**Product**
A robot arm that stacks cartons on a pallet, with the conveyor that feeds it.

**Who needs it, and why**
- Central stores of public health services. Staff there lift cartons all day, and back injuries are common.
- They buy by open tender, and their own fitters keep the equipment running. They want catalogue parts wherever possible.
- 100 cells a year, at a middle price.

**What it must do**
- Take cartons of 600 x 400 x 400 mm, up to 15 kg, at six a minute.
- Build two layers of six on a pallet 1,300 mm square and 200 mm high. Staff pick from it by hand, so it goes no higher.
- Carry 165 kg at the tool face, tool included, so that a later tool can take a whole layer.
- Let later tools tip a load on its side.
- Reach 2.4 m from the robot's own axis on both layers with the tool pointing down, and work through 320 degrees around it.

**What it must fit**
- The packing table hands cartons over at 540 mm above the floor.
- Robot, conveyor and pallet stand in a bay of 7.5 x 4 m.
- At most 2.2 t on the floor, without goods. The robot comes in whole, on a 1.5 t crane.
- 400 V three-phase, 10 kW; compressed air at 6 bar.
- Tool face to ISO 9409-1-125-6-M10.
- A dry hall with card dust, 5 to 40 °C.

**Safety**
- No carton may fall in an emergency stop or a power failure.
- If the control fails, the joints that move the whole arm must be stopped at the ends of their travel, at full speed and full load, without brakes. Repair afterwards should need only cheap parts.
- The interlocked fence and the control cabinet are separate lots.

**Design reasoning**

**Two jobs for one arm**

A 15 kg carton is a light load. The 165 kg rating sizes the arm, and the carton sizes the gripper and the cycle.

A four-axis palletizer keeps its tool level and would be cheaper, but it cannot tip a load. I therefore use six axes: swing, shoulder, elbow, roll, bend and twist.

The pallet stands beyond the belt's end, and its farthest carton centre is 2.55 m from the swing axis. The shoulder sits 370 mm ahead of that axis. The upper arm is 1,170 mm long; the forearm is 1,250 mm with a 230 mm offset. With the shoulder limited to 80 degrees forward, the wrist reaches 2.79 m at the lower layer and 2.72 m at the upper.

**Bringing the cartons up**

The finished stack is 200 + 2 x 400 = 1,000 mm high. A level belt at 540 mm would make the arm lift every carton over it. I raise the belt to 1,430 mm, so a carton's base passes even over a stray third-layer carton at 1,400 mm.

At 8 degrees the slope would need 890 / tan 8° = 6.3 m, and the cell 8.7 m. At 12.5 degrees the cell is 6.4 m long. The carton then needs a friction of tan 12.5° = 0.22, which a high-grip belt gives.

Seven cartons ask about 600 N of belt pull (190 N from the slope, the rest sliding at 0.35). On a 108 mm drum that is 32 N m; the drive is rated at 85. At 62 rpm the belt runs at 0.35 m/s. The drum sits in the return strand, so the end rollers can be 60 mm.

**Holding up the arm**

At full reach, payload and links ask an estimated 8,950 N m of the shoulder, of which the payload is 165 x 9.81 x 2.42 = 3,900. The reducer is rated at 4,900.

A counterweight 0.7 m behind the shoulder would need 830 kg and break the 2.2 t limit. Three nested springs in a swinging can do it instead. They pull 37 kN at a lever of 153 mm, which is 5,700 N m, and leave about 3,250 to the drive.

The price is paid behind the robot. Leaning fully back under full load leaves about 5,500 N m, over the rating though under the peak of 12,250. That is for short moves only.

**Six drives**

All are bought servos with brakes, on cycloidal reducers. Motor torque times ratio exceeds each joint's rating:

- Swing: 35 x 154 = 5,400 N m against 3,136.
- Shoulder: 35 x 193 = 6,700 against 4,900.
- Elbow: 35 x 185 = 6,500 against 3,724. Full load with the tool down asks about 3,100.
- Roll and bend: 10 x 130 = 1,300 against 1,000. Bend holds 165 kg up to 1,000 / 1,619 = 0.62 m from its axis, or 0.37 m beyond the flange, less a little for the hand's own weight.
- Twist: 7.7 x 93 = 710 against 412, which allows a load 0.25 m off its axis.

Three wrist motors at the wrist would load the shoulder with 35 x 9.81 x 2.42 = 830 N m, against about 350 behind the elbow, and make the wrist bulky. They sit behind the elbow and drive through two tubes and a shaft, one inside the other. Roll therefore also turns the bend and twist trains, and the control must correct for it.

The forearm is aluminium and its roll tube steel. Over 692 mm between bearings and 60 K they differ by 0.4 mm, so the front bearing floats by 1 mm.

**Stopping a runaway arm**

A fixed swing stop needs a 50 mm dog, a lug of about 40 mm and two 80 mm crushable tubes. At 295 mm radius these take 49 degrees and leave 311, short of 320. I let the dog push a slider along a bar, which gives the full 360.

At full speed the swing carries ½ x 3,256 x 1.92² = 6.0 kJ. Rubber would take little of that, so a soft steel tube folds up: about 155 kN over 39 mm, or 56 of its 80 mm if the motor pushes on with 48 kN at its 42 A peak. Turned steel cups do the same at shoulder and elbow. All are cheap and renewed after a crash.

The shoulder's cup peaks at about 321 kN at 192 mm, which is 62 kN m into the floor. A 1,200 mm plate with twelve M20 anchors puts about 13 kN on each of the outer four, and at most 19 kN on a corner one if the robot tips diagonally.

**Keeping hold of a carton**

If power fails, the brakes alone may stop the carton at 15 m/s². With friction of 0.5 the cups must then hold 15 x (9.81 + 15 / 0.5) = 597 N. Ten cups with 50 mm lips at -0.6 bar would give 1,180 N; on leaky card I estimate 920, a margin of 1.5 where the trade asks 2. The lips are therefore 60 mm, which gives 1,700 N, and 920 x 1.44 = 1,325 N on leaky card. The leak grows with their area, from the 220 l/min of a six-cartridge ejector to 317, so the ejector has nine cartridges and draws 330. Each cup has a check valve, and the ejector's air valve is normally open.

Clamping jaws would need gaps between cartons, and I want a tight stack with only 8 mm between them. While a carton is carried, swing is held to 45 degrees a second and the path to 2.5 m/s².

**What 100 a year asks of the shapes**

- Base, turret, upper arm, elbow, wrist housings and balancer are sand-cast ductile iron. A pattern pays at this number, and hollow boxes are stiff. They need draft, core windows and 3 mm of stock on machined faces. The forearm is cast A356.
- Spur gears are hobbed from 16MnCr5, hardened and ground in the bore.
- The conveyor's side rails and beds are laser-cut and folded S235, in three lengths of 2.1 m or less, bolted together. Its legs are sawn square tube. It needs no tooling.

**Cables through the middle**

The swing reducer is hollow, with an 88 mm clear tube. Power, signal and air rise through it and take the half turn as twist over about half a metre, so they are torsion-rated. They cross shoulder and elbow on the axes, where they only bend. A coil behind the wrist pays out line for roll, bend and twist.

**Building and servicing it**

The base is pinned and bolted to its plate, then come swing reducer, turret, upper arm, elbow, forearm and wrist. The balancer is closed in a press and pinned on after the wrist. For service, a jack replaces its rear cover and unloads the crank pin. Three M20 hoist rings lift the robot with its arm folded back.

**Check against the brief**

- 165 kg: met in front of the robot with the tool down. Missed as a continuous rating when leaning fully back. With a tipped load 380 mm beyond the flange, the elbow needs about 4,100 N m against 3,724, and the bend at least 1,020 against 1,000. I specify that the control holds a full load to short moves at that lean, and the robot's load chart has later tools tip theirs closer to the flange, with the arm drawn in.
- Tipping: met for movement, as bend turns 125 degrees either way; for torque, the miss above applies.
- Reach: met, 2.72 m at the worse layer. Swing: met, 360 degrees.
- Carton and pallet pattern: met; six cartons cover 1,216 x 1,208 mm.
- Six a minute: to be tested. I estimate 8 s a carton: 3.3 s each way and 1.4 s to grip and release.
- Infeed at 540 mm: met, 543 before the feet are set. Bay: met for what stands in it, 6.4 x 3.2 m. Stretched out behind the robot, the arm would reach beyond the bay, so I specify for the cabinet a safety-rated limit on its reach at the bay's edges, which leaves the swing free and still acts if the motion control fails.
- Mass: met by estimate, 1,915 kg. The robot is about 1,200 kg and would be too heavy for the crane with its 450 kg plate, so the plate is unbolted and lifted separately. Both to be weighed.
- 400 V, 10 kW: to be tested. The shoulder alone at rated torque and top speed takes 4,900 x 1.66 = 8.1 kW, so I specify that the cabinet staggers peaks.
- Air at 6 bar: to be tested at the ejector, with the long line attached; nine cartridges draw half as much air again as six.
- Tool face: met, but screw recesses leave the 80 mm pilot as three lands of 50 degrees.
- Dust and temperature: to be tested; bearings and gear rooms are sealed.
- No dropped carton: to be tested for the stop itself; margin 2.8 on tight card and, by estimate, 2.2 on leaky. Missed in a long power failure: the cell has no air store, so the cups hold only while the hall's air lasts. A battery-backed supply must let the arm set its carton down at once, while an air receiver behind a non-return valve feeds the ejector; both have to be sized.
- End stops: missed for repair with cheap parts alone; the stopping itself is to be tested by crushing stoppers. A swing crash loads the reducer's main bearings beyond their catalogue limit, so reducers must be inspected afterwards. Still to be worked out are longer, softer stoppers that bring the load within that limit at all three joints; the swing has 40 degrees to spare for them. Whether softness is enough must still be checked at the shoulder, where drive and load alone press with (17,600 + 5,500) / 0.192 = 120,000 N, leaning back with the motor at its peak; if not, its stoppers must sit farther from the axis. The wrist has software limits only.
- Catalogue parts: met for motors and for the shoulder, elbow and twist reducers. The roll and bend reducers are a special build, and the swing reducer has a drain in its carrier, so spares should be stocked.
- Price: not costed; reducers, drives and castings have to be priced before release.

The model that follows has neither the set-down supply with its air receiver nor the softer stoppers, and both hold up its release. The cabinet is accepted only with its limit on reach; the limits on full loads can wait for the first heavy tool.

design.py (build123d, millimetres) builds the pieces and their assembly, and ends with product, the parts list, where each made piece names the folder of its shop programs. Part 1 of 6:

FILE: design.py
"""Carton palletizing cell: a six-axis robot of 165 kg payload, its suction frame, an inclined belt conveyor and a pallet."""

from collections import defaultdict, namedtuple
from dataclasses import dataclass, replace
from functools import cache, partial
from math import acos, asin, atan2, cos, degrees, hypot, pi, radians, sin, sqrt, tan

from build123d import *


# ---------------------------------------------------------------- Axes
PLATE_SIDE, PLATE_THICK, PLATE_CORNER, ANCHOR_PITCH, ANCHOR_HOLE = 1200, 40, 20, 370, 24
SHOULDER_AHEAD, SHOULDER_HEIGHT = 370, 720
ARM_LENGTH, ELBOW_OFFSET, FOREARM_LENGTH, FLANGE_DISTANCE = 1170, 230, 1250, 250
ARM_LEAN, FOREARM_RISE = 13, 5
WRIST_BEND = 90 + FOREARM_RISE
ARM_FORWARD, ARM_BACK, ELBOW_DOWN, ELBOW_UP, BEND_LIMIT, OVERRUN = 80, 60, 65, 155, 125, 1  # ranges, and the way on to the stoppers

# ---------------------------------------------------------------- Shop standards
STOCK, PRESS, SLIP, BACKLASH = 3, 0.03, 0.06, 0.12  # on cast faces; interference and play on a diameter; on a tooth
BEARING_FIT = 0.01  # mean interference of a bearing's seats: about k6 and M7
PITCH = {3: 0.5, 4: 0.7, 5: 0.8, 6: 1, 8: 1.25, 10: 1.5, 12: 1.75, 16: 2, 20: 2.5, 24: 3}
TAP_DRILL = {3: 2.5, 4: 3.3, 5: 4.2, 6: 5, 8: 6.8, 10: 8.5, 12: 10.2, 16: 14, 20: 17.5, 24: 21}
CLEARANCE = {3: 3.4, 4: 4.5, 5: 5.5, 6: 6.6, 8: 9, 10: 11, 12: 13.5, 16: 17.5, 20: 22}
HEAD = {3: 5.5, 4: 7, 5: 8.5, 6: 10, 8: 13, 10: 16, 12: 18, 16: 24, 20: 30}  # ISO 4762
KEYS = {14: (5, 5, 3), 15: (5, 5, 3), 20: (6, 6, 3.5), 24: (8, 7, 4), 25: (8, 7, 4), 30: (8, 5, 2.5), 35: (10, 8, 5), 45: (8, 5, 2.5)}  # DIN 6885, low form on the tubes: wide, high, sunk
PINS = {8: (9, 6, 11), 16: (24, 12, 30)}  # locating pins: length of the head, diameter and length of the shank
DRILL_POINT = 118
LEAD_ANGLE, LEAD, SEAL_LEAD = 30, 1, 2  # lead-in of a seat, and of one that a seal enters
SHAFT_CLIPS = {45: (42.5, 1.75), 60: (57, 2)}  # DIN 471: groove's diameter, ring's thickness
SNAP_RINGS = {15: (14.4, 1.2), 30: (29.2, 1.5)}  # series SW, without lugs, for shallow ground grooves
BORE_CLIPS = {42: (44.5, 1.75), 55: (58, 2), 75: (78, 2.5), 80: (83.5, 2.5)}  # DIN 472
SEAL_GROOVE_WIDTH, SEAL_GROOVE_DEPTH = 2.8, 1.55  # for O-rings of 2 mm cord

# ---------------------------------------------------------------- Drives: insides and tooth counts
Servo = namedtuple("Servo", "name flange flange_t body corner length cap_d cap_l pilot circle screw shaft shaft_l end_screw socket kg")
MAIN_SERVO = Servo("AC servo motor 180 frame 400 V 5.5 kW 35 N m, 4500 rpm at most, 24 V brake 45 N m, absolute encoder, with shaft seal", 176, 18, 160, 30, 270, 96, 35, 114.3, 200, 12, 35, 79, 10, 34, 29)
WRIST_SERVO = Servo("AC servo motor 130 frame 400 V 2.5 kW 10 N m, 4500 rpm at most, 24 V brake 16 N m, absolute encoder, with shaft seal", 130, 12, 112, 33, 188, 76, 34, 110, 145, 8, 24, 55, 8, 30, 12)
TWIST_SERVO = WRIST_SERVO._replace(name="AC servo motor 130 frame 400 V 2 kW 7.7 N m, 4500 rpm at most, 24 V brake 12 N m, absolute encoder, with shaft seal", length=166, cap_d=128, kg=11)
SHAFT_SHOULDER, END_SHIELD, SOCKET_HEIGHT, ENCODER_SOCKET = 6, 90, 14, 18

# Ratios, torques and masses are about those of the named sizes; lengths and hole patterns are estimates.
# The RV-100N is a special build, with a wider flange, through bolts and threads for a bearing retainer. Its lowest ratio, 41, has a first stage of 1:1, whose pinion is large enough to be hollow
# Lengths run from the case flange's face on the input side. A post carries a group of the carrier's screws.
Reducer = namedtuple("Reducer", "name d pilot carrier bore back flange front circle count screw post_circle post_angles post_screw through pinion bearing kg")
RV320C = Reducer("hollow cycloidal reducer with a drain in its carrier, RV-320C", 440, 380, 300, 104, 20, 35, 90, 410, 24, 12, 250, (-21, -7, 7, 21), 16, True, 140, "6822", 80)
RV500N = Reducer("cycloidal reducer RV-500N", 325, 284, 230, 56, 15, 30, 100, 304, 24, 12, 180, (-27, -9, 9, 27), 16, False, 54, None, 57)
RV380N = Reducer("cycloidal reducer RV-380N", 295, 255, 205, 56, 15, 28, 95, 276, 24, 10, 160, (-30, -10, 10, 30), 16, False, 54, None, 44)
RV100N = Reducer("cycloidal reducer RV-100N", 208, 174, 136, 43, 12, 20, 62, 192, 16, 8, 112, (-21, 0, 21), 10, True, 50, "6005", 13)
RV42N = Reducer("cycloidal reducer RV-42N", 159, 130, 102, 22, 10, 16, 52, 145, 16, 6, 84, (-24, 0, 24), 8, False, 18, None, 6.3)
SWING_RATIO, SHOULDER_RATIO, ELBOW_RATIO, WRIST_RATIO, TWIST_RATIO = 35.61, 192.75, 185, 41, 81
SWING_MODULE, SWING_PINION, CENTRE_TEETH = 2.5, 24, 104
WRIST_MODULE, UPPER_PINION, TUBE_WHEEL, LOWER_PINION, SHAFT_WHEEL, CHEEK_TEETH = 2, 24, 76, 28, 32, 27  # 9 to 11 m/s at top speed, in fluid grease NLGI 00
SWING_CENTRES = SWING_MODULE * (SWING_PINION + CENTRE_TEETH) / 2
UPPER_CENTRES, LOWER_CENTRES = WRIST_MODULE * (UPPER_PINION + TUBE_WHEEL) / 2, WRIST_MODULE * (LOWER_PINION + SHAFT_WHEEL) / 2
CHEEK_CENTRES, UPPER_MOTOR_ANGLE, GEAR_FACE = 2 * WRIST_MODULE * CHEEK_TEETH, 43, 18
Mitre = namedtuple("Mitre", "teeth face back")
LARGE_MITRE, SMALL_MITRE, MITRE_SHIM = Mitre(40, 12, 58), Mitre(20, 8, 29), 1  # back: from the apex to behind the shim that sets the backlash
BEARINGS = {"6004": (20, 42, 12), "6005": (25, 47, 12), "6006": (30, 55, 13), "6009": (45, 75, 16), "6811": (55, 72, 9),
            "6822": (110, 140, 16), "BS2-2205": (25, 52, 23), "BS2-2208": (40, 80, 28)}

# ---------------------------------------------------------------- Base and turret: heights above the floor
BASE_R, BASE_WALL_R, BASE_ROOM_R, BASE_FLANGE_TOP, BASE_CEILING, BASE_SEAT, BASE_SHOULDER, BASE_TOP = 355, 267, 246, 70, 180, 215, 228, 272
FOOT_CIRCLE, FOOT_SPREAD, FOOT_PAD_TOP, RIB_WIDTH, RIB_ANGLES, CASE_ROOM_R = 626, 7, 74, 112, (0, 180, 270), 226
BOX_HALF, BOX_FACE, BOX_TOP, BOX_WALL = 137, 424, 220, 18
SKIRT_R, SKIRT_WALL, SKIRT_BOTTOM, RIM_R, RIM_BOTTOM, DECK, RIM_TOP, MOTOR_PAD = 268, 16, 277, 295, 352, 407, 417, 425
CASE_SEAT, GEAR_CEILING, CENTRE_GEAR_Z, CENTRE_GEAR_FACE = BASE_SEAT + RV320C.front, 382, 352, 22
TUBE_D, TUBE_BORE, TUBE_TOP, CENTRE_BOSS_TOP, CENTRE_GEAR_BORE = 100, 88, 420, 415, 124
COLUMN = [(360, -282, -228, -70, 80), (420, -335, -178, -112, 122), (510, -436, -196, -62, 98), (600, -490, -232, -24, 74), (690, -512, -228, -15, 70)]  # z, x from, to, y from, to
COLUMN_RIB = [(400, -232, -150), (500, -262, -100), (610, -292, -34)]  # z, x, y of its edge
COLUMN_WALL, COLUMN_WINDOW_D, COLUMN_WINDOW_X, COLUMN_WINDOW_Y, COLUMN_WINDOW_Z = 16, 64, -325, 18, 500
SIDE_WALL_R, SIDE_WALL_SLOPE = 262, 29
SHELF_WIDTH, SHELF_ROOT, SHELF_REACH, SHELF_TOP, SHELF_FOOT, BRACKET_THICK = 290, 298, 156, 386, 44, 4
CLAMP_Z, CLAMP_D, CLAMP_THICK, CLAMP_BACK, CLAMP_FOOT_R = 630, 76, 24, 68, 82  # where the turret holds the harness
# The swing stop slides on a bar, so that the turret's dog can pass half a turn either way before it is stopped
SWING_LIMIT, SWING_STOP_Y, SWING_STOP_Z, SWING_DOG_HALF, SWING_EARS = 180, 324, 290, 25, (155, 200)
STOP_BAR_D, SLIDER_D, SLIDER_LENGTH, STOP_RING, STOP_WALL, STOP_TOP, CORBEL_FOOT = 45, 96, 40, (56, 5), (52, 76), 332, 130  # the wall: from and to, behind the bar
# A crash on axis 1, 2 or 3 folds up a stopper of soft, normalised steel, which is then renewed
Stopper = namedtuple("Stopper", "d wall length floor")
SWING_STOPPER, SHOULDER_STOPPER, ELBOW_STOPPER = Stopper(52, 3, 80, 0), Stopper(40, 5, 36, 4), Stopper(30, 2.5, 42, 4)
SLIDER_TRAVEL = SWING_EARS[0] - SWING_STOPPER.length - STOP_RING[1] - SLIDER_LENGTH / 2
DRAIN_ANGLE, DRAIN_R, DRAIN_Z, SUMP_Z, GREASE_WAY = 140, 125, 197, 227, 8  # the way from the bottom of the reducer out through the base
LIFT_ANGLES, LIFT_Z, LIFT_PAD_HALF, LIFT_FORK, LIFT_THREAD = (0, 228), 380, 26, (160, 410), (20, 30)  # two lifting points in the rim, one in the fork
RIB_BLEND = 10

# ---------------------------------------------------------------- Shoulder, upper arm and elbow: distances to the side of axis 1
RING_R, RING_FRONT, SHOULDER_MOTOR_Y, SHOULDER_SEAT, RING_RECESS_R = 178, -20, 40, 78, 152
DRUM_R, ELBOW_MOTOR_Y, ELBOW_MOTOR_PAD, ELBOW_SEAT, DRUM_EDGE = 158, 125, 2, 163, 203
ARM_LIP, ARM_PARTING, HUB_FACE, ARM_OUTSIDE, TOP_LIP, ARM_WALL, ARM_WEB = 126, 244, 260, 362, 207, 14, 40
ARM_ROOT = [(0, 152, 166, 257), (225, 117, 166, 257), (310, 108, 177, ARM_OUTSIDE), (410, 107, 190, ARM_OUTSIDE)]  # along, half width, y from, to
ARM_SHAFT = [ARM_ROOT[-1], (640, 106, 216, ARM_OUTSIDE), (900, 117, 229, ARM_OUTSIDE), (ARM_LENGTH, 134, 230, ARM_OUTSIDE)]
ARM_ROOM = [(125, 117, 181, 243), (232, 101, 182, 243), (322, 93, 194, 346), (640, 92, 230, 348), (1010, 109, 243, 348), (1062, 112, 244, 348)]
ARM_WINDOWS, WINDOW_SIZE = (335, 850), (150, 54)
SHOULDER_DOG_ANGLE, ELBOW_DOG_ANGLE, DRAFT = 14, 10, 1.5  # the arm's dogs have radial flanks, so far to either side
SHOULDER_STOP_R, SHOULDER_STOP_Y, SHOULDER_DOG_REACH, ELBOW_STOP_R, ELBOW_STOP_Y, ELBOW_DOG_REACH = 192, 138, 24, 180, 200, 20
# A lug runs round an arc from the dog's flank, and its toe and ramp fall to the reducer's seat. The elbow's flat (distance, angle) clears the junction box and the root's face
Lug = namedtuple("Lug", "profile arc toe ramp flat")
SHOULDER_LUG = Lug([(166, RING_FRONT + 14), (172, RING_FRONT + 14), (218, SHOULDER_SEAT - 10, 10), (218, 162, 3), (166, 162, 3)], 54, 28, 70, ())
ELBOW_LUG = Lug([(146, ELBOW_SEAT - 24), (176, ELBOW_SEAT - 24), (202, ELBOW_SEAT + 10, 10), (202, 218, 3), (154, 218, 3), (154, ELBOW_SEAT)], 40, 14, 30, (189, 32))
CRANK, CRANK_SPIGOT, CRANK_DEPTH, CRANK_END, CRANK_WASHER, CRANK_FIT = (160, 15), 50, 60, 34, 8, 0.08

# ---------------------------------------------------------------- Balancer: lengths from its trunnions
TRUNNION_X, BALANCER_Y, TRUNNION_Z = 325, 280, 645
CAN_R, CAN_BORE_R, CAN_REAR, CAN_FRONT, CAP_R, CAP_THICK, CAP_RIM, CAP_SPIGOT, CAP_SEAT = 150, 140, -225, 335, 163, 30, 24, 16, 6
CAN_BOSS, EAR_INSIDE, EAR_OUTSIDE, EAR_R = 170, 173, 216, 40
FORK_BOTTOM, FORK_TOP, FORK_WALL, FORK_END = RIM_BOTTOM + 3, 466, 16, BALANCER_Y + EAR_OUTSIDE - 8
FORK_PLAN = [(222, 72), (288, 72), (304, 200, 60), (304, FORK_END), (110, FORK_END, 20), (-52, 304, 12), (-52, 262), (60, 236, 100), (170, 166, 100)]
FORK_ROOM = [(284, 170, 8), (288, 210), (288, FORK_END - 32, 10), (104, FORK_END - 32, 16), (-26, 308, 6), (90, 272), (210, 196)]
FORK_NOOK = [(228, 108, 10), (270, 108, 10), (282, 200), (150, 240), (136, 222, 8), (194, 170, 40)]  # reaches over the deck to the near ear
FORK_WINDOWS, FORK_WINDOW_D = [(226, 290), (140, 390)], 56
ROD_D, ROD_THREAD, EYE_R, EYE_THICK, EYE_MIDDLE, EYE_SHANK, PISTON_Z, PISTON_THICK = 40, 24, 55, 40, 17.5, 100, -166, 16
SPRING_FITTED, SPRING_FREE, SPRING_STEP = CAN_FRONT - CAP_SEAT - PISTON_Z, 640, 8
OUTER_SPRING, MIDDLE_SPRING, INNER_SPRING = (268, 28, 8), (204, 22, 10.5), (152, 17, 14)  # outside, wire, active coils; ends closed and ground, the middle one wound left-handed
# Each spring stands one step ahead of the one round it, centred by a spigot of the piston and a pocket of the cap
SPRING_SEATS = [(name, outside, outside - 2 * wire, k * SPRING_STEP)
                for k, (name, (outside, wire, _)) in enumerate((("Outer spring", OUTER_SPRING), ("Middle spring", MIDDLE_SPRING), ("Inner spring", INNER_SPRING)))]
PISTON_HUB = len(SPRING_SEATS) * SPRING_STEP

# ---------------------------------------------------------------- Forearm and wrist: lengths ahead of the elbow, then from the wrist centre
GEARBOX = [(142, -137, 30), (142, 137, 30), (-10, 137, 40), (-130, 76, 30), (-130, -76, 30), (-10, -137, 40)]
MOTOR_PLATE_THICK, GEARBOX_STRAIGHT, GEARBOX_FLOOR, FOREARM_ROOT, ROOT_R, ROOT_SPIGOT = 20, 118, 165, 190, 105, 110
FOREARM_SKIN = [(88, 208, 3), (86, 300), (69, 566), (71, 568), (68, 630), (66, 632), (63, 878, 4), (72, 880), (98, 906, 4), (101, 918), (109, 922), (118, 945)]
ROLL_SEAT, REAR_BEARING, FRONT_BEARING, FRONT_WALL = 985, 198, 890, 920
TWIST_PLANE, BEND_PLANE, ROLL_PLANE = 8, 50, 80
WRIST_FACE = FOREARM_LENGTH - ROLL_SEAT - RV100N.front
WRIST_NECK = [(74, 186), (66, 178), (65, 140), (57, 92), (52, 68), (52, 0)]
BEND_SEAT, TWIST_SEAT, REGISTER = 120, 176, 4
CHEEK_INSIDE, CHEEK_FLOOR, CHEEK_FACE, CHEEK_R, CHEEK_COVER_THICK, CHEEK_BEVEL = 58, 76, 100, 68, 10, 4
SLEEVE_D, SLEEVE_SEAT, SLEEVE_NOSE, SLEEVE_LOCK, SLEEVE_SEAL, SLEEVE_CLIP, SLEEVE_COLLAR = 55, 55.04, 27, 43.5, 50.4, 71, 73.5
CHEEK_GEAR_Z, CROSS_SHAFT_END, GEAR_POCKET, IDLER_POCKET, CHEEK_SEAL_R = 78, 97.5, 74, 64, 40.5
RETAINER_Z, RETAINER_D, RETAINER_THICK = CHEEK_CENTRES + SMALL_MITRE.back + 2 * BEARINGS["6005"][2] + 0.1, 70, 2
QUILL_D, QUILL_COLLAR, QUILL_NOSE = 86, 96, 51

# ---------------------------------------------------------------- Gripper, cartons and pallet
ADAPTER_LENGTH, GRIPPER_PLATE, STRIP_WIDTH, STRIP_THICK = 90, (354, 130, 8), 30, 8
CUP_PITCH_X, CUP_PITCH_Y, TIE_Y, CUP_DROP, CUP_D, VACUUM_BORE, TOOL_LINE_D = 162, 174, 188, 76, 62, 8, 12  # the lips seal on 2 less than CUP_D
CARTON, CARTON_GAP, CARTON_PITCH, FIRST_CARTON, WAITING_CARTON = (400, 600, 400), 8, 650, -500, 228
PALLET, PALLET_AT, FORK_SLOT, FORK_OFFSET = (1300, 1300, 200), (-1905, 762), (400, 100), 350

# ---------------------------------------------------------------- Conveyor: lengths from the knee, depths from the belt's face
KNEE, INCLINE, BELT_WIDTH, BELT_THICK = (-1885, -935, 1430), 12.5, 500, 3
FRAME_HALF, FRAME_TOP, FRAME_BOTTOM, FRAME_FLANGE, FRAME_THICK, FISH_THICK = 300, -10, -110, 35, 3, 6
TAIL_END, SPLICE, KNEE_GAP, HEAD_END = -4125, -2110, 14, 515
LOWER_RUN, UPPER_RUN, LEVEL_RUN = (TAIL_END, SPLICE - 1), (SPLICE + 1, -KNEE_GAP), (KNEE_GAP, HEAD_END)
LOWER_MEMBERS, UPPER_MEMBERS, LEVEL_MEMBERS = (-3880, -3365, -2810, -2255), (-1965, -1370, -860, -175), (165, 330)
LOWER_BED, UPPER_BED, LEVEL_BED, BED_DEPTH = (TAIL_END + 95, SPLICE - 1), (SPLICE + 1, -40), (40, HEAD_END - 65), 20
END_ROLLER, RETURN_ROLLER, ROLLER_LENGTH, RETURN_DEPTH, AXLE_INSET = 60, 50, 520, -85, 25
CROWN, CROWN_LAND = 0.4, 210  # drum and end rollers fall by the crown, on the radius, from a straight middle to each end
END_DEPTH = -BELT_THICK - END_ROLLER / 2
DRUM_AT, DRUM_D, SHELL_D, DRUM_WALL, DRUM_SHAFT, SNUB_SPREAD, KNEE_RETURN = (-655, -255), 108, 102, 4, 25, 45, 70
DRIVE_PLATE = [(-735, -35, 5), (-735, -328, 8), (-585, -328, 8), (-420, -120, 8), (-420, -35, 5)]
DRIVE_SCREWS, DRIVE_TIE = [(y, z) for y in (-722, -545, -445) for z in (-50, -72)], (-718, -310)
DRIVE_SLOT, DRIVE_SLOT_AT = (170, 9), (-552, -122)
LEG_Y, LEG_HALF, LEG_TUBE, LEG_BOTTOM, PIVOT_DROP, CLAMP_DROP = (-4733, -3533, -2733, -1933, -1133), 265, 50, 143, 35, 42
BAR_TUBE, TUBE_WALL, BAR_Z, MOTOR_BARS = 40, 2, 285, (846, 1020)
GEARMOTOR_FOOT, GEARMOTOR_SOLE, CHAIN_X, SPROCKET_TEETH, CHAIN_PITCH, GUARD_X = 80, 12, -372, 19, 12.7, -399
POST_PITCH, FIRST_POST, LEVEL_POST, POST_X, POST_SIZE, GUIDE_ROD, ROD_HEIGHT = 780, -3980, 390, 280, (20, 40, 80), (12, 250), 58
FAR_ROD_LENGTH, EYE_POST = 75, HEAD_END - 20

# ---------------------------------------------------------------- Frames: z runs along each joint or link
HOME, FLIP = Location(), Rot(180, 0, 0)
ALONG_X, AGAINST_X, ALONG_Y, AGAINST_Y = Rot(0, 90, 0), Rot(0, -90, 0), Rot(-90, 0, 0), Rot(90, 0, 0)


def up(z):
    return Pos(0, 0, z)


def spin(angle):
    return Rot(0, 0, angle)


def polar(r, angle):
    return r * cos(radians(angle)), r * sin(radians(angle))


def circle_of(d, count, start=0):
    return [polar(d / 2, start + 360 * k / count) for k in range(count)]


def grid(xs, ys):
    return [(x, y) for x in xs for y in ys]


def radial(frame, angle, r, z):
    """A frame that looks outward from a cylinder."""
    return frame * spin(angle) * Pos(r, 0, z) * ALONG_X


SHOULDER = Pos(-SHOULDER_AHEAD, 0, PLATE_THICK + SHOULDER_HEIGHT)
ARM = SHOULDER * Rot(0, -ARM_LEAN, 0)
ELBOW = ARM * up(ARM_LENGTH) * Rot(0, ARM_LEAN + FOREARM_RISE, 0)
FOREARM = ELBOW * up(ELBOW_OFFSET) * AGAINST_X
WRIST = FOREARM * up(FOREARM_LENGTH)
TILT = WRIST * Rot(0, -WRIST_BEND, 0)
FLANGE = TILT * up(FLANGE_DISTANCE)
GRIPPER = FLANGE * up(ADAPTER_LENGTH)
AXIS_2, AXIS_3, AXIS_5, NECK = SHOULDER * ALONG_Y, ELBOW * ALONG_Y, WRIST * ALONG_Y, WRIST * FLIP
UPPER_CROSS, LOWER_CROSS = TILT * AGAINST_Y, TILT * up(CHEEK_CENTRES) * AGAINST_Y
CHEEK = TILT * up(CHEEK_CENTRES / 2) * AGAINST_Y
REDUCER_AT = {1: up(CASE_SEAT) * FLIP, 2: AXIS_2 * up(SHOULDER_SEAT), 3: AXIS_3 * up(ELBOW_SEAT), 4: FOREARM * up(ROLL_SEAT),
              5: AXIS_5 * up(BEND_SEAT) * FLIP * spin(-90), 6: TILT * up(TWIST_SEAT)}
REDUCERS = {1: RV320C, 2: RV500N, 3: RV380N, 4: RV100N, 5: RV100N, 6: RV42N}
MOTOR_PLATE = FOREARM * up(-MOTOR_PLATE_THICK)
MOTOR_AT = {1: Pos(0, -SWING_CENTRES, MOTOR_PAD) * FLIP, 2: AXIS_2 * up(SHOULDER_MOTOR_Y), 3: AXIS_3 * up(ELBOW_MOTOR_Y),
            4: MOTOR_PLATE * Pos(*polar(UPPER_CENTRES, -UPPER_MOTOR_ANGLE)), 5: MOTOR_PLATE * Pos(*polar(UPPER_CENTRES, UPPER_MOTOR_ANGLE)),
            6: MOTOR_PLATE * Pos(-LOWER_CENTRES, 0)}
MOTORS = {1: MAIN_SERVO, 2: MAIN_SERVO, 3: MAIN_SERVO, 4: WRIST_SERVO, 5: WRIST_SERVO, 6: TWIST_SERVO}
SOCKET_SIDE = {1: 90, 2: -90, 3: 0, 4: 0, 5: 0, 6: -90}
CRANK_PIN = ARM * Pos(CRANK[0], HUB_FACE, CRANK[1]) * ALONG_Y
TRUNNION = Pos(TRUNNION_X, BALANCER_Y, TRUNNION_Z)
ROD_LINE = (CRANK_PIN * up(BALANCER_Y - HUB_FACE)).position - TRUNNION.position
BALANCER = TRUNNION * Rot(0, degrees(atan2(ROD_LINE.X, ROD_LINE.Z)), 0)
EYE = BALANCER * up(ROD_LINE.length) * ALONG_Y * up(-EYE_MIDDLE)
EARS = [TRUNNION * side * up(EAR_OUTSIDE) for side in (AGAINST_Y, ALONG_Y)]
CAN_BOSSES = [BALANCER * side * up(CAN_BOSS) for side in (AGAINST_Y, ALONG_Y)]
BOX_MOUTH = Pos(0, BOX_FACE, (PLATE_THICK + BOX_TOP) / 2) * ALONG_Y
SHELF = Pos(0, -SHELF_ROOT, SHELF_TOP) * AGAINST_Y
SWING_STOP = Pos(0, SWING_STOP_Y, SWING_STOP_Z) * ALONG_X
DRESS_PADS = [ARM * Pos(x, ARM_OUTSIDE, z) * ALONG_Y for x, z in ((55, 356), (0, 960))]
LEVEL = Pos(*KNEE)
SLOPE = LEVEL * Rot(INCLINE, 0, 0)
SIDE_VIEW = Plane.YZ.location  # a flat piece that stands along the conveyor


# ================================================================ Features
def sketch(corners, at=HOME):
    """A closed outline through (x, y) or (x, y, corner radius)."""
    with BuildSketch(Plane(at)) as outline:
        Polygon(*[corner[:2] for corner in corners], align=None)
        for x, y, *radius in corners:
            if radius:
                fillet(outline.vertices().sort_by_distance((x, y, 0))[0], radius[0])
    return outline.sketch


def oblong(x0, x1, y0, y1, *radius):
    return [(x0, y0, *radius), (x1, y0, *radius), (x1, y1, *radius), (x0, y1, *radius)]


def slot(length, width, at=HOME):
    with BuildSketch(Plane(at)) as outline:
        SlotOverall(length, width)
    return outline.sketch


def lathe(profile, at=HOME, mode=Mode.ADD):
    """Revolves (radius, height) corners about the z axis of a frame."""
    revolve(sketch(profile, at * AGAINST_Y), Axis(at), mode=mode)


def pad(corners, low, high, at=HOME, mode=Mode.ADD):
    extrude(sketch(corners, at * up(low)), high - low, dir=Axis(at).direction, mode=mode)


def disc(d, low, high, at=HOME, mode=Mode.ADD, bore=0):
    lathe(oblong(bore / 2, d / 2, low, high), at, mode)


def stepped(start, outside, inside=(), chamfer_size=0.5):
    """The profile of a turned piece from its (diameter, ends at) steps, every outer corner chamfered."""
    def run(steps):
        return [point for (d, end), begin in zip(steps, [start] + [z for _, z in steps]) for point in ((d / 2, begin), (d / 2, end))]

    points, profile = run(outside) + run(inside or [(0, outside[-1][1])])[::-1], []
    for before, here, after in zip(points[-1:] + points, points, points[1:] + points[:1]):
        come, go = Vector(here) - Vector(before), Vector(after) - Vector(here)
        if here[0] and come.cross(go).Z > 0 and min(come.length, go.length) > 2 * chamfer_size > 0:
            profile += [tuple(Vector(here) + way.normalized() * chamfer_size)[:2] for way in (-come, go)]
        else:
            profile.append(here)
    return profile


@dataclass(frozen=True)
class Holes:
    """Holes down from the plane of a frame. kind: clear, tap or ream; sink: a counterbore's (diameter, depth); fine: the pitch, if not coarse.

    gallery: how deep the tap drill goes on, as a way for grease.
    """
    at: Location
    spots: list
    d: float
    depth: float
    kind: str = "clear"
    through: bool = True
    sink: tuple = ()
    fine: float = 0
    gallery: float = 0

    @property
    def pitch(self):
        return self.fine or PITCH[self.d]

    @property
    def drill(self):
        return self.d - self.fine if self.fine else TAP_DRILL[self.d] if self.kind == "tap" else round(self.d - 0.2, 1) if self.kind == "ream" else self.d

    @property
    def drill_depth(self):
        return self.gallery or self.depth + (0 if self.through or self.kind == "clear" else 3 * self.pitch if self.kind == "tap" else 0.5)

    @property
    def places(self):
        return [self.at * Pos(*spot) for spot in self.spots]

    @property
    def profile(self):
        mouth = [(self.sink[0] / 2, 0), (self.sink[0] / 2, -self.sink[1]), (self.d / 2, -self.sink[1])] if self.sink else [(self.d / 2, 0)]
        run_out = [(self.drill / 2, -self.depth), (self.drill / 2, -self.drill_depth)] if self.drill_depth > self.depth else []
        point = 0 if self.through else self.drill / 2 / tan(radians(DRILL_POINT / 2))
        return [(0, 0), *mouth, (self.d / 2, -self.depth), *run_out, (0, -self.drill_depth - point)]


@dataclass(frozen=True)
class Seat:
    """A round cut with its floor on the plane of a frame. kind: fit (a close bore), bore, or face (open all round); hole: what is open in the floor beforehand."""
    at: Location
    d: float
    height: float
    hole: float = 0
    kind: str = "fit"

    @property
    def places(self):
        return [self.at]

    @property
    def profile(self):
        return oblong(self.hole / 2 if self.kind == "face" else 0, self.d / 2, 0, self.height)


def facing(at, d, hole=0):
    return Seat(at, d, STOCK + 2, hole, "face")


@dataclass(frozen=True)
class LeadIn:
    """The chamfer at the mouth of a bore that opens in the plane of a frame."""
    at: Location
    d: float
    depth: float = LEAD

    @property
    def places(self):
        return [self.at]

    @property
    def mouth_r(self):
        return self.d / 2 + self.depth * tan(radians(LEAD_ANGLE))

    @property
    def profile(self):
        return [(0, -self.depth), (self.d / 2, -self.depth), (self.mouth_r, 0), (0, 0)]


def fit(mouth, d, depth, hole=0, lead=LEAD):
    """A close bore down from the plane of a frame, with its lead-in."""
    return [Seat(mouth * up(-depth), d, depth, hole), LeadIn(mouth, d, lead)]


Groove = namedtuple("Groove", "d low high")


def clip_groove(clip, face, side):
    """For a circlip that lies against a face, on that side of it."""
    d, thick = clip
    return Groove(d, *sorted((face, face + side * (thick + 0.1))))


def ring_groove(d, z):
    return Groove(d, z - SEAL_GROOVE_WIDTH / 2, z + SEAL_GROOVE_WIDTH / 2)


@dataclass(frozen=True)
class Undercut:
    """A groove in the wall of a bore that runs along a frame's z axis."""
    at: Location
    d: float
    low: float
    high: float

    @property
    def places(self):
        return [self.at]

    @property
    def profile(self):
        return oblong(0, self.d / 2, self.low, self.high)


@dataclass(frozen=True)
class Bolting:
    """Screws into the plane of a frame, through grip of other pieces; through: the thickness of a piece that is tapped right through.

    locked: precoated to DIN 267-27, which locks screws that turn or shake, and seals threads that open into grease or past a gasket.
    """
    at: Location
    spots: list
    size: int
    length: int
    grip: float
    sink: float = 0
    through: float = 0
    standard: str = "ISO4762"
    locked: bool = False

    @property
    def tapped(self):
        return Holes(self.at, self.spots, self.size, self.through or self.length - self.grip + 2 * PITCH[self.size], "tap", bool(self.through))

    @property
    def clear(self):
        sink = (HEAD[self.size] + 2, self.sink) if self.sink else ()
        return Holes(self.at * up(self.grip + self.sink), self.spots, CLEARANCE[self.size], self.grip + self.sink, sink=sink)

    @property
    def places(self):
        return [self.at * Pos(*spot, self.grip) for spot in self.spots]


def within(frame, *cuts):
    """The cuts in the coordinates of the piece that stands at that frame."""
    return [replace(cut, at=frame.inverse() * cut.at) for cut in cuts]


def cutter(cut):
    with BuildPart() as tool:
        lathe(cut.profile)
    return tool.part


def machine(cuts):
    """Takes seats and holes out of the part that is being built."""
    for cut in cuts:
        tool = cutter(cut)
        with Locations(*cut.places):
            add(tool, mode=Mode.SUBTRACT)


def keyway_top(d):
    _, high, sunk = KEYS[d]
    return d / 2 - sunk + high + 0.3


def key_place(d, z):
    return Pos(d / 2 - KEYS[d][2], 0, z) * ALONG_X


def keyseat(d, z, length):
    extrude(slot(length - PRESS, KEYS[d][0] - PRESS, key_place(d, z)), KEYS[d][1], mode=Mode.SUBTRACT)  # P9


def keyway(d, low, high):
    pad(oblong(0, keyway_top(d), -KEYS[d][0] / 2, KEYS[d][0] / 2), low, high, mode=Mode.SUBTRACT)


def flank(module, teeth):
    """(radius, half the tooth's angle) up a 20 degree involute, from root to tip."""
    pitch_r = module * teeth / 2
    base, root, tip = pitch_r * cos(radians(20)), pitch_r - 1.25 * module, pitch_r + module
    involute = lambda r: tan(acos(base / r)) - acos(base / r)
    half = lambda r: degrees((pi * module / 2 - BACKLASH) / (2 * pitch_r) + involute(pitch_r) - involute(max(r, base)))
    return [(r, half(r)) for r in (root + (tip - root) * k / 5 for k in range(6))]


def tooth_gaps(module, teeth, at):
    rise = flank(module, teeth)
    with BuildSketch(Plane(at)) as gaps:
        with BuildLine():
            near = Spline(*[polar(r, half) for r, half in rise])
            far = Spline(*[polar(r, 360 / teeth - half) for r, half in rise])
            Line(near @ 0, far @ 0)
            Polyline(near @ 1, near @ 1 + (near % 1) * module, far @ 1 + (far % 1) * module / 4, far @ 1)
        gap = make_face(mode=Mode.PRIVATE)
        with PolarLocations(0, teeth):
            add(gap)
    return gaps.sketch


Gear = namedtuple("Gear", "module teeth low high bore profile keyed")


def spur(module, teeth, low, high, bore, hub=0, hub_span=None, keyed=True):
    """A spur gear's sizes: teeth from low to high, on a hub that may stand out at either end."""
    start, end = hub_span or (low, high)
    outside = [(hub, low)] * (start < low) + [(module * (teeth + 2), high)] + [(hub, end)] * (end > high)
    return Gear(module, teeth, low, high, bore, stepped(start, outside, [(bore, end)]), keyed)


def spur_gear(gear, cuts=()):
    with BuildPart() as wheel:
        lathe(gear.profile)
        extrude(tooth_gaps(gear.module, gear.teeth, up(gear.low)), gear.high - gear.low, dir=(0, 0, 1), mode=Mode.SUBTRACT)
        if gear.keyed:
            keyway(round(gear.bore), min(z for _, z in gear.profile), max(z for _, z in gear.profile))
        machine(cuts)
    return wheel.part


def turned(profile, cuts=(), keys=(), grooves=(), inner_grooves=()):
    with BuildPart() as piece:
        lathe(profile)
        for d, low, high in grooves:
            disc(d + 12, low, high, mode=Mode.SUBTRACT, bore=d)
        for groove in inner_grooves:
            disc(*groove, mode=Mode.SUBTRACT)
        machine(cuts)
        for key in keys:
            keyseat(*key)
    return piece.part


def plate(corners, thickness, cuts=()):
    with BuildPart() as piece:
        pad(corners, 0, thickness)
        machine(cuts)
    return piece.part


def channel_section(width, depth, t, r):
    """A folded channel, its back on y = 0 and its legs toward -y."""
    w = width / 2
    return [(-w, -depth), (-w + t, -depth), (-w + t, -t, r), (w - t, -t, r), (w - t, -depth), (w, -depth), (w, 0, r + t), (-w, 0, r + t)]


def angle_bracket(width, foot, leg, t, cuts):
    """A folded angle: its foot lies on z = 0 toward -y, its leg stands up at y = 0."""
    r = 1.25 * t
    with BuildPart() as bracket:
        pad([(0, 0, r + t), (0, leg), (-t, leg), (-t, t, r), (-foot, t), (-foot, 0)], -width / 2, width / 2, SIDE_VIEW)
        fillet(bracket.edges().filter_by(Axis.Y).group_by(Axis.Z)[-1], min(leg / 4, 15))
        machine(cuts)
    return bracket.part


# ================================================================ Screwed joints: sizes and counts
CENTRE = [(0, 0)]


def case_spots(reducer):
    return circle_of(reducer.circle, reducer.count)


def post_spots(reducer):
    return [polar(reducer.post_circle / 2, post + angle) for post in (60, 180, 300) for angle in reducer.post_angles]


def output_face(axis):
    return REDUCER_AT[axis] * up(REDUCERS[axis].front)


def case_bolting(axis, length):
    reducer = REDUCERS[axis]
    return Bolting(REDUCER_AT[axis], case_spots(reducer), reducer.screw, length, reducer.flange)


def carrier_bolting(axis, length, grip, sink=0):
    reducer = REDUCERS[axis]
    return Bolting(output_face(axis) * (FLIP if reducer.through else HOME), post_spots(reducer), reducer.post_screw, length, grip, sink, locked=True)


DECK_SPOTS = [polar(RV320C.circle / 2, angle) for angle in (-135, -120, *range(-60, 121, 15)) if angle != 30]  # none under the column and its lug, the motor or the near ear
BEND_COVER_FLANGE = 14
CASE_BOLTS = {1: Bolting(up(CASE_SEAT), DECK_SPOTS, 12, 120, DECK - CASE_SEAT - 8, 8, RV320C.flange), 2: case_bolting(2, 50), 3: case_bolting(3, 45),
              4: case_bolting(4, 35), 5: Bolting(AXIS_5 * up(BEND_SEAT - RV100N.flange), case_spots(RV100N), 8, 50, RV100N.flange + BEND_COVER_FLANGE),
              6: case_bolting(6, 25)}
CARRIER_BOLTS = {1: replace(carrier_bolting(1, 100, 76, 20), through=BASE_SEAT - BASE_CEILING), 2: carrier_bolting(2, 65, ARM_WEB), 3: carrier_bolting(3, 65, ARM_WEB),
                 4: carrier_bolting(4, 65, 51, 13), 5: carrier_bolting(5, 65, 51, 13), 6: carrier_bolting(6, 20, 6, 16)}
MOTOR_BOLTS = {axis: Bolting(MOTOR_AT[axis] * FLIP, circle_of(servo.circle, 4, 45), servo.screw, 35 if axis < 4 else 25, servo.flange_t, through=0 if axis == 1 else 21 if axis < 4 else MOTOR_PLATE_THICK, locked=True)
               for axis, servo in MOTORS.items()}
FOOT_BOLTS = Bolting(up(PLATE_THICK), [polar(FOOT_CIRCLE / 2, bay + side * FOOT_SPREAD) for bay in range(45, 360, 90) for side in (-1, 1)], 20, 65, 31, 3, PLATE_THICK)
FOOT_DOWELS = circle_of(FOOT_CIRCLE, 2, -45)
TUBE_BOLTS = Bolting(output_face(1), circle_of(132, 4, 45), 6, 20, 8)
CENTRE_GEAR_BOLTS = Bolting(up(CENTRE_GEAR_Z), circle_of(144, 6), 6, 25, 15, 7, 12)
GASKET_THICK, GASKET_GAP, PANEL_THICK = 2.5, 1.8, 6  # washers in the foam set the gap
PANEL_BOLTS = Bolting(BOX_MOUTH, grid((-105, 0, 105), (-80, 80)), 6, 16, GASKET_GAP + PANEL_THICK)
SHELF_BOLTS = Bolting(SHELF, grid((-45, 45), (-26,)), 8, 20, 4, locked=True)
CLAMP_BOLTS = Bolting(up(CENTRE_BOSS_TOP), circle_of(144, 6)[:4], 6, 10, BRACKET_THICK, locked=True)
DRESS_BOLTS = [Bolting(at * spin(180), grid((-16, 16), (-28,)), 6, 16, 4, through=19, locked=True) for at in DRESS_PADS]
EAR_BOLTS = [Bolting(ear, circle_of(56, 4, 45), 6, 20, 8) for ear in EARS]
CAP_BOLTS = Bolting(BALANCER * up(CAN_FRONT), circle_of(300, 12, 15), 8, 30, CAP_RIM - 9, 9)
CAN_COVER_BOLTS = Bolting(BALANCER * up(CAN_REAR) * FLIP, circle_of(124, 6), 8, 16, 5, through=14, locked=True)
CRANK_BOLT = Bolting(CRANK_PIN * up(-CRANK_DEPTH - 1), CENTRE, 12, 120, CRANK_DEPTH + 1 + CRANK_END + CRANK_WASHER, locked=True)  # through the pin into the arm
ROOT_BOLTS = Bolting(FOREARM * up(FOREARM_ROOT) * FLIP, circle_of(144, 12, 15), 12, 50, FOREARM_ROOT - GEARBOX_FLOOR)
MOTOR_PLATE_BOLTS = Bolting(FOREARM * FLIP, [(128, 0), *grid((-4,), (-122, 122)), *grid((-66,), (-92, 92)), *grid((-120,), (-37, 37))], 8, 25, 11, 9)
MOTOR_PLATE_DOWELS = grid((-34,), (-106, 106))
CHEEK_BOLTS = Bolting(CHEEK * up(CHEEK_FACE), grid((-48, 48), (0,)), 8, 25, CHEEK_COVER_THICK, standard="ISO7380", locked=True)
RETAINER_BOLTS = Bolting(TILT * up(RETAINER_Z), circle_of(59, 3), 4, 8, RETAINER_THICK, standard="ISO7380", locked=True)
BEND_RETAINER_BOLTS = replace(RETAINER_BOLTS, at=output_face(5))
SLEEVE_LOCKS = [Holes(at * Pos(-r, -SLEEVE_LOCK) * AGAINST_X, CENTRE, 6, r - SLEEVE_D / 2 + 0.5, "tap") for at, r in ((WRIST * ALONG_X, 58), (TILT * up(CHEEK_CENTRES), 35))]
TOOL_BOLTS = Bolting(FLANGE, circle_of(125, 6, 30), 10, 35, 14, through=26)  # ISO 9409-1-125-6-M10
TOOL_DOWEL = [polar(125 / 2, 0)]
GRIPPER_BOLTS = Bolting(GRIPPER, circle_of(80, 4, 45), 8, 25, GRIPPER_PLATE[2], locked=True)


def earth_screw(at, spot, through=0):
    """Clamps a ring terminal under a toothed washer."""
    return Bolting(at, [spot], 6, 8 if through == PANEL_THICK else 10, 2.3, through=through)

def ports(at, spots, depth):
    return Holes(at, spots, 10, depth, "tap", fine=1)


# Grease inlets and outlets
GREASE_PORTS = {1: ports(up(DECK), [polar(165, -38), polar(165, 112)], DECK - GEAR_CEILING), 2: ports(MOTOR_AT[2] * FLIP, circle_of(224, 2), 22),
                3: ports(MOTOR_AT[3] * FLIP * up(-ELBOW_MOTOR_PAD), [polar(108, 180), polar(108, -90)], 20), 5: ports(AXIS_5 * up(BEND_SEAT + 30), [(0, 0), (0, 62)], 17)}
SPUR_PORTS = ports(MOTOR_PLATE * FLIP, grid((-22,), (-86, 86)), MOTOR_PLATE_THICK)
ROLL_PORTS = [ports(FOREARM * up(ROLL_SEAT - 32) * side * up(FOREARM_SKIN[-1][0]), CENTRE, 41) for side in (AGAINST_X, ALONG_Y)]
MITRE_PORTS = [ports(WRIST * Pos(-r, y, z) * AGAINST_X, CENTRE, r - 43) for r, y, z in ((59, -10, 0), (62, 0, -114))]
TWIST_PORTS = [ports(TILT * up(CHEEK_CENTRES) * Rot(0, turn, 0) * up(34.5), CENTRE, 12) for turn in (-115, 115)]
CHEEK_PORTS = [ports(CHEEK * Pos(CHEEK_R, 0, (CHEEK_FLOOR + CHEEK_FACE) / 2) * ALONG_X, circle_of(CHEEK_CENTRES, 2, 90), CHEEK_R - GEAR_POCKET / 2 + 1)]
# Axis 1 is filled from the deck and drains from under its lower main bearing, through the carrier and the base
DRAIN_SPOT = Pos(*polar(DRAIN_R, DRAIN_ANGLE), BASE_SEAT)
DRAIN_PORT = Holes(radial(HOME, DRAIN_ANGLE, BASE_WALL_R - 1, DRAIN_Z), CENTRE, 16, 12, "tap", False, fine=1.5, gallery=BASE_WALL_R - DRAIN_R + 4)
SUMP_WAYS = [Holes(DRAIN_SPOT * FLIP, CENTRE, GREASE_WAY, SUMP_Z - BASE_SEAT + 5, through=False),
             Holes(radial(HOME, DRAIN_ANGLE, RV320C.carrier / 2, SUMP_Z), CENTRE, GREASE_WAY - 1, RV320C.carrier / 2 - DRAIN_R)]
# Axis 6 is filled through the tilt housing's cone, behind the reducer, and empties through the carrier's middle and the rim of the tool flange
TWIST_INLET = ports(TILT * Pos(70, 0, 143.6) * Rot(0, 134, 0), CENTRE, 37)
TWIST_OUTLET = Holes(radial(output_face(6), 120, 80, 7), CENTRE, 10, 10, "tap", False, fine=1, gallery=80)

# Stops of shoulder and elbow: each frame's x runs along the flank of the arm's dog where it meets a stopper, and the side is that of the stopper and its lug. The controller alone limits the wrist
SHOULDER_ENDS = [(AXIS_2 * spin(side * (limit + OVERRUN + SHOULDER_DOG_ANGLE) - 90), side) for side, limit in ((1, ARM_BACK), (-1, ARM_FORWARD))]
ELBOW_ENDS = [(AXIS_3 * spin(side * (limit + OVERRUN + ELBOW_DOG_ANGLE) + 90 - ARM_LEAN - FOREARM_RISE), side) for side, limit in ((1, ELBOW_DOWN), (-1, ELBOW_UP))]
SHOULDER_STOPS, ELBOW_STOPS = ([Bolting(end * Pos(r, side * stopper.length, y) * Rot(90 * side, 0, 0), CENTRE, 6, 16, stopper.floor, locked=True) for end, side in ends]
                               for ends, stopper, r, y in ((SHOULDER_ENDS, SHOULDER_STOPPER, SHOULDER_STOP_R, SHOULDER_STOP_Y), (ELBOW_ENDS, ELBOW_STOPPER, ELBOW_STOP_R, ELBOW_STOP_Y)))


def zero_marks(frame, angle, *spots):
    return [Holes(radial(frame, angle, r, z), CENTRE, 4, 3, through=False) for r, z in spots]


# Each joint is mastered by two gauge holes, one on each of its links, which line up at the joint's zero
ZERO_MARKS = {1: zero_marks(HOME, 0, (254, 262), (SKIRT_R, 288)), 2: zero_marks(AXIS_2, -150, (RING_R, 68), (159, 138)), 3: zero_marks(AXIS_3, 135, (DRUM_R, 150), (142, 218)),
              4: zero_marks(FOREARM, 90, (118, 975), (74, 1055)), 5: zero_marks(AXIS_5, -123.75, (74, 48), (106, 88)), 6: zero_marks(TILT, 11.25, (80, 168), (80, 236))}


# ================================================================ Floor plate and base
ANCHOR_LINE = [ANCHOR_PITCH * (k - 1.5) for k in range(4)]
ANCHORS = [(x, y) for x, y in grid(ANCHOR_LINE, ANCHOR_LINE) if max(abs(x), abs(y)) > ANCHOR_PITCH]
FLOOR_PLATE_CUTS = [Holes(up(PLATE_THICK), ANCHORS, ANCHOR_HOLE, PLATE_THICK), FOOT_BOLTS.tapped, Holes(up(PLATE_THICK), FOOT_DOWELS, PINS[16][1], PLATE_THICK, "ream")]


def make_floor_plate():
    with BuildPart() as floor_plate:
        with BuildSketch() as outline:
            Rectangle(PLATE_SIDE, PLATE_SIDE)
            chamfer(outline.vertices(), PLATE_CORNER)
        extrude(amount=PLATE_THICK)
        machine(FLOOR_PLATE_CUTS)
    return floor_plate.part


BASE_TOOLING = Holes(up(BASE_FLANGE_TOP), circle_of(FOOT_CIRCLE, 4, -31), 10, BASE_FLANGE_TOP - PLATE_THICK)
BASE_EARTH = earth_screw(up(BOX_TOP - 2), (-80, BOX_FACE - 13))
BASE_JACKS = Holes(up(FOOT_PAD_TOP), circle_of(FOOT_CIRCLE, 2, 45), 16, FOOT_PAD_TOP - PLATE_THICK, "tap")  # for pressing the base off its pins
BASE_CUTS = [facing(up(PLATE_THICK) * FLIP, 2 * BASE_R + 10, 2 * BASE_ROOM_R - 8), *fit(up(BASE_SEAT + REGISTER), RV320C.carrier, REGISTER, 170),
             CARRIER_BOLTS[1].tapped, FOOT_BOLTS.clear, Holes(up(FOOT_PAD_TOP), FOOT_DOWELS, 16, FOOT_PAD_TOP - PLATE_THICK, "ream"), BASE_TOOLING, PANEL_BOLTS.tapped, BASE_EARTH.tapped,
             *[Holes(SWING_STOP * end * up(SWING_EARS[1] + 1), CENTRE, STOP_BAR_D + 0.5, SWING_EARS[1] - SWING_EARS[0] + 2) for end in (HOME, FLIP)], ZERO_MARKS[1][0],
             BASE_JACKS, DRAIN_PORT, Holes(DRAIN_SPOT, CENTRE, GREASE_WAY, BASE_SEAT - DRAIN_Z, through=False)]


def rib_blend(half):
    """The cove on one side of a rib, up the base's wall and along its flange."""
    upright, level = [], []
    for z, r, side in ((BASE_FLANGE_TOP - 2, BASE_WALL_R + 1, half + 3.3), (BASE_SHOULDER - 6, BASE_WALL_R - 2, half - 0.7)):
        turn = degrees(asin(side / r))
        corner = polar(r, turn)
        upright.append(sketch([(corner[0] + 2 * RIB_BLEND, side - 1.5), (*corner, RIB_BLEND), polar(r - 1.5, turn + 4.5), polar(r - 6, turn - 1)], up(z)))
    for x in (BASE_WALL_R - 8, BASE_R - 25):
        side = half + 3.2
        level.append(sketch([(side + 2 * RIB_BLEND, -1.5), (side, 0, RIB_BLEND), (side - 2, 2 * RIB_BLEND), (side - 5, -5)], Pos(x, 0, BASE_FLANGE_TOP) * SIDE_VIEW))
    with BuildPart() as blend:
        loft(upright, ruled=True)
        loft(level, ruled=True)
    return blend.part


@cache
def base_skin():
    with BuildPart() as skin:
        lathe([(0, PLATE_THICK), (BASE_R, PLATE_THICK), (BASE_R - 1, BASE_FLANGE_TOP, 6), (BASE_WALL_R + 1, BASE_FLANGE_TOP, 14), (BASE_WALL_R - 2, BASE_SHOULDER, 20),
               (BASE_WALL_R - 17, BASE_TOP, 4), (CASE_ROOM_R + 2, BASE_TOP), (CASE_ROOM_R, BASE_SEAT + REGISTER, 6), (0, BASE_SEAT + REGISTER)])
        for bay in range(45, 360, 90):
            loft([slot(124 + draft, 48 + draft, spin(bay) * Pos(FOOT_CIRCLE / 2 - 2, 0, z) * spin(90)) for z, draft in ((BASE_FLANGE_TOP - 1, 2), (FOOT_PAD_TOP, 0))])
        half = RIB_WIDTH / 2
        blend = rib_blend(half)
        for angle in RIB_ANGLES:
            rows = [(PLATE_THICK, BASE_R - 6, half + 4), (195, 328, half), (222, 318, half - 1), (242, 296, half - 3), (250, 270, half - 5)]
            loft([sketch(oblong(CASE_ROOM_R + 8, reach, -side, side, 14), spin(angle) * up(z)) for z, reach, side in rows], ruled=True)
            add([spin(angle) * cove for cove in (blend, blend.mirror(Plane.XZ))])
        loft([sketch(oblong(-BOX_HALF - draft, BOX_HALF + draft, 205, BOX_FACE), up(z)) for z, draft in ((PLATE_THICK, 3), (BOX_TOP - 2, 0))])
        # The ears of the swing stop stand on corbels, and are tied by a wall that also keeps the slider in the dog's way
        loft([sketch(oblong(-half, half, -48, STOP_WALL[1] + 1.2, 4), Pos(0, SWING_STOP_Y, z)) for z, half in ((CORBEL_FOOT, BOX_HALF - 4), (BOX_TOP - 4, SWING_EARS[1] + 1.2))])
        sections = []
        for z, draft, front in ((BOX_TOP - 4, 1.2, 48), (STOP_TOP, -1.7, 40)):
            inside, outside = SWING_EARS[0] - draft, SWING_EARS[1] + draft
            ear = [(inside, STOP_WALL[0] - draft, 8), (inside, -front, 4), (outside, -front, 4), (outside, STOP_WALL[1] + draft, 4)]
            sections.append(sketch(ear + [(-x, y, r) for x, y, r in ear[::-1]], Pos(0, SWING_STOP_Y, z)))
        loft(sections)
    return skin.part


@cache
def base_room():
    """The hollow under the reducer, the pockets in the ribs and the tunnel to the connector panel; all run out past the skin."""
    with BuildPart() as room:
        lathe([(0, 0), (BASE_ROOM_R, 0), (BASE_ROOM_R + 2, PLATE_THICK - STOCK), (BASE_ROOM_R - 2, BASE_CEILING, 20), (86, BASE_CEILING), (83, BASE_TOP), (0, BASE_TOP)])
        for angle in RIB_ANGLES:
            loft([sketch(oblong(200, reach, -side, side, 12), spin(angle) * up(z)) for z, reach, side in ((0, 327, 39), (PLATE_THICK - STOCK, 329, 40), (BASE_CEILING - 2, 311, 37))], ruled=True)
            loft([sketch(oblong(244, reach, -side, side, 12), spin(angle) * up(z)) for z, reach, side in ((BASE_CEILING - 4, 310, 36), (214, 298, 34), (224, 280, 26))], ruled=True)
        half_x, half_z = BOX_HALF - BOX_WALL, (BOX_TOP - PLATE_THICK) / 2 - BOX_WALL - 2
        loft([sketch(oblong(-half_x, half_x, -top, half_z, 12), BOX_MOUTH * up(z)) for z, top in ((-240, 40), (-160, 40), (-100, half_z), (1, half_z))], ruled=True)
    return room.part


def make_base():
    with BuildPart() as base:
        add(base_skin())
        add(base_room(), mode=Mode.SUBTRACT)
        machine(BASE_CUTS)
    return base.part


# ================================================================ Turret
FORK_TOOLING = Holes(Pos(318, FORK_END - 2, FORK_BOTTOM + 15) * ALONG_Y, CENTRE, 10, 26)  # in a lug, for clamping
# The robot is lifted by three M20 swivel hoist rings of 2 t, under a spreader whose bridle is a metre high. With the upper arm right back and the elbow right down
# it hangs level, with under 500 kg on each ring. The rings come off before it runs
LIFT_POINTS = [*[Holes(radial(HOME, angle, RIM_R + 2, LIFT_Z) * Rot(0, -DRAFT, 0), CENTRE, *LIFT_THREAD, "tap", False) for angle in LIFT_ANGLES],
               Holes(Pos(LIFT_FORK[0], BALANCER_Y + EAR_OUTSIDE - 5, LIFT_FORK[1]) * ALONG_Y, CENTRE, LIFT_THREAD[0], EAR_OUTSIDE - EAR_INSIDE - 8, "tap")]
# The lower bearing locates the centre gear. The upper one slides into its seat as the turret is lowered, and floats by more than the 0.8 that the lengths between them may stray
(_, CENTRE_SEAT, CENTRE_BEARING_WIDTH), CENTRE_FLOAT = BEARINGS["6822"], 1
CENTRE_SEAT_DEPTH = CENTRE_BEARING_WIDTH + CENTRE_FLOAT
TURRET_CUTS = [facing(up(SKIRT_BOTTOM) * FLIP, 2 * SKIRT_R, 2 * SKIRT_R - 36), facing(REDUCER_AT[1], 2 * CASE_ROOM_R - 4, RV320C.pilot - 8),
               *fit(REDUCER_AT[1], RV320C.pilot, RV320C.back + 1, RV320C.pilot - 12, SEAL_LEAD),
               *fit(up(GEAR_CEILING) * FLIP, CENTRE_SEAT, CENTRE_SEAT_DEPTH, 96), *fit(up(CENTRE_BOSS_TOP), 120, 12, 96),
               Seat(up(GEAR_CEILING + CENTRE_SEAT_DEPTH + 1) * FLIP, 126, 1, 96, "bore"), Seat(up(GEAR_CEILING + 15), TUBE_D + 6, 7, 96, "bore"),
               facing(MOTOR_AT[1] * FLIP, 244, 104), *fit(MOTOR_AT[1] * FLIP, MAIN_SERVO.pilot, 6, 74),
               Seat(REDUCER_AT[2], RV500N.d + 3, STOCK + 1, RV500N.pilot - 6, "bore"), *fit(REDUCER_AT[2], RV500N.pilot, RV500N.back + 1, RV500N.pilot - 10, SEAL_LEAD),
               Seat(MOTOR_AT[2] * FLIP, 264, STOCK + 1, 104, "bore"), Seat(MOTOR_AT[2] * up(-STOCK - 1), MAIN_SERVO.pilot, 27, 104), LeadIn(MOTOR_AT[2] * FLIP, MAIN_SERVO.pilot),
               *[cut for ear in EARS for cut in (*fit(ear, 40, EAR_OUTSIDE - EAR_INSIDE + 1, 24), facing(ear, 2 * EAR_R + 6, 42))],
               CASE_BOLTS[1].clear, CASE_BOLTS[2].tapped, MOTOR_BOLTS[1].tapped, MOTOR_BOLTS[2].tapped, GREASE_PORTS[1], GREASE_PORTS[2],
               FORK_TOOLING, *[bolts.tapped for bolts in (*SHOULDER_STOPS, SHELF_BOLTS, CLAMP_BOLTS, *EAR_BOLTS)], ZERO_MARKS[1][1], ZERO_MARKS[2][0],
               *LIFT_POINTS, Holes(Pos(295, 116, 372) * ALONG_X, CENTRE, 12, 22, "tap", False)]  # the last for a user's hose clamp


def recess(reducer):
    """The cast hollow behind a reducer; only its wall is bored."""
    r, floor = reducer.pilot / 2 - STOCK, -reducer.back - 2
    return [(0, floor), (r - 1, floor), (r, STOCK + 1), (0, STOCK + 1)]


def stop_lug(size, stopper, seat, side):
    """A buttress round a reducer's seat. Its face carries a stopper, square to the dog's flank."""
    face, (reach, top) = side * stopper.length, (max(corner[k] for corner in size.profile) + 1 for k in (0, 1))
    with BuildPart() as lug:
        revolve(sketch(size.profile, spin(min(0, side * size.arc)) * AGAINST_Y), Axis.Z, size.arc)
        pad([(-face, -top), (face - side * size.toe, -top), (face - side * size.toe, seat), (face, seat + size.toe), (face, top), (-face, top)], 0, reach, SIDE_VIEW, Mode.SUBTRACT)
        pad([(0, seat), (0, top), (-side * size.ramp, top)], 0, reach, spin(side * size.arc) * SIDE_VIEW, Mode.SUBTRACT)
        if size.flat:
            pad(oblong(size.flat[0], reach, -reach, reach), -top, top, spin(side * size.flat[1]), Mode.SUBTRACT)
    return lug.part


def side_wall():
    """The curved wall that rises from the balancer bracket to the column."""
    with BuildPart() as wall:
        lathe([(SIDE_WALL_R - 4, DECK - 5), (RIM_R - 3, DECK - 5), (RIM_R - 8, 600), (SIDE_WALL_R + 2, 600)])
        pad([(60, DECK - 15), (-RIM_R, DECK - 15 + (60 + RIM_R) * tan(radians(SIDE_WALL_SLOPE))), (-RIM_R, DECK - 15)], -RIM_R, -55, AGAINST_Y, Mode.INTERSECT)
    return wall.part
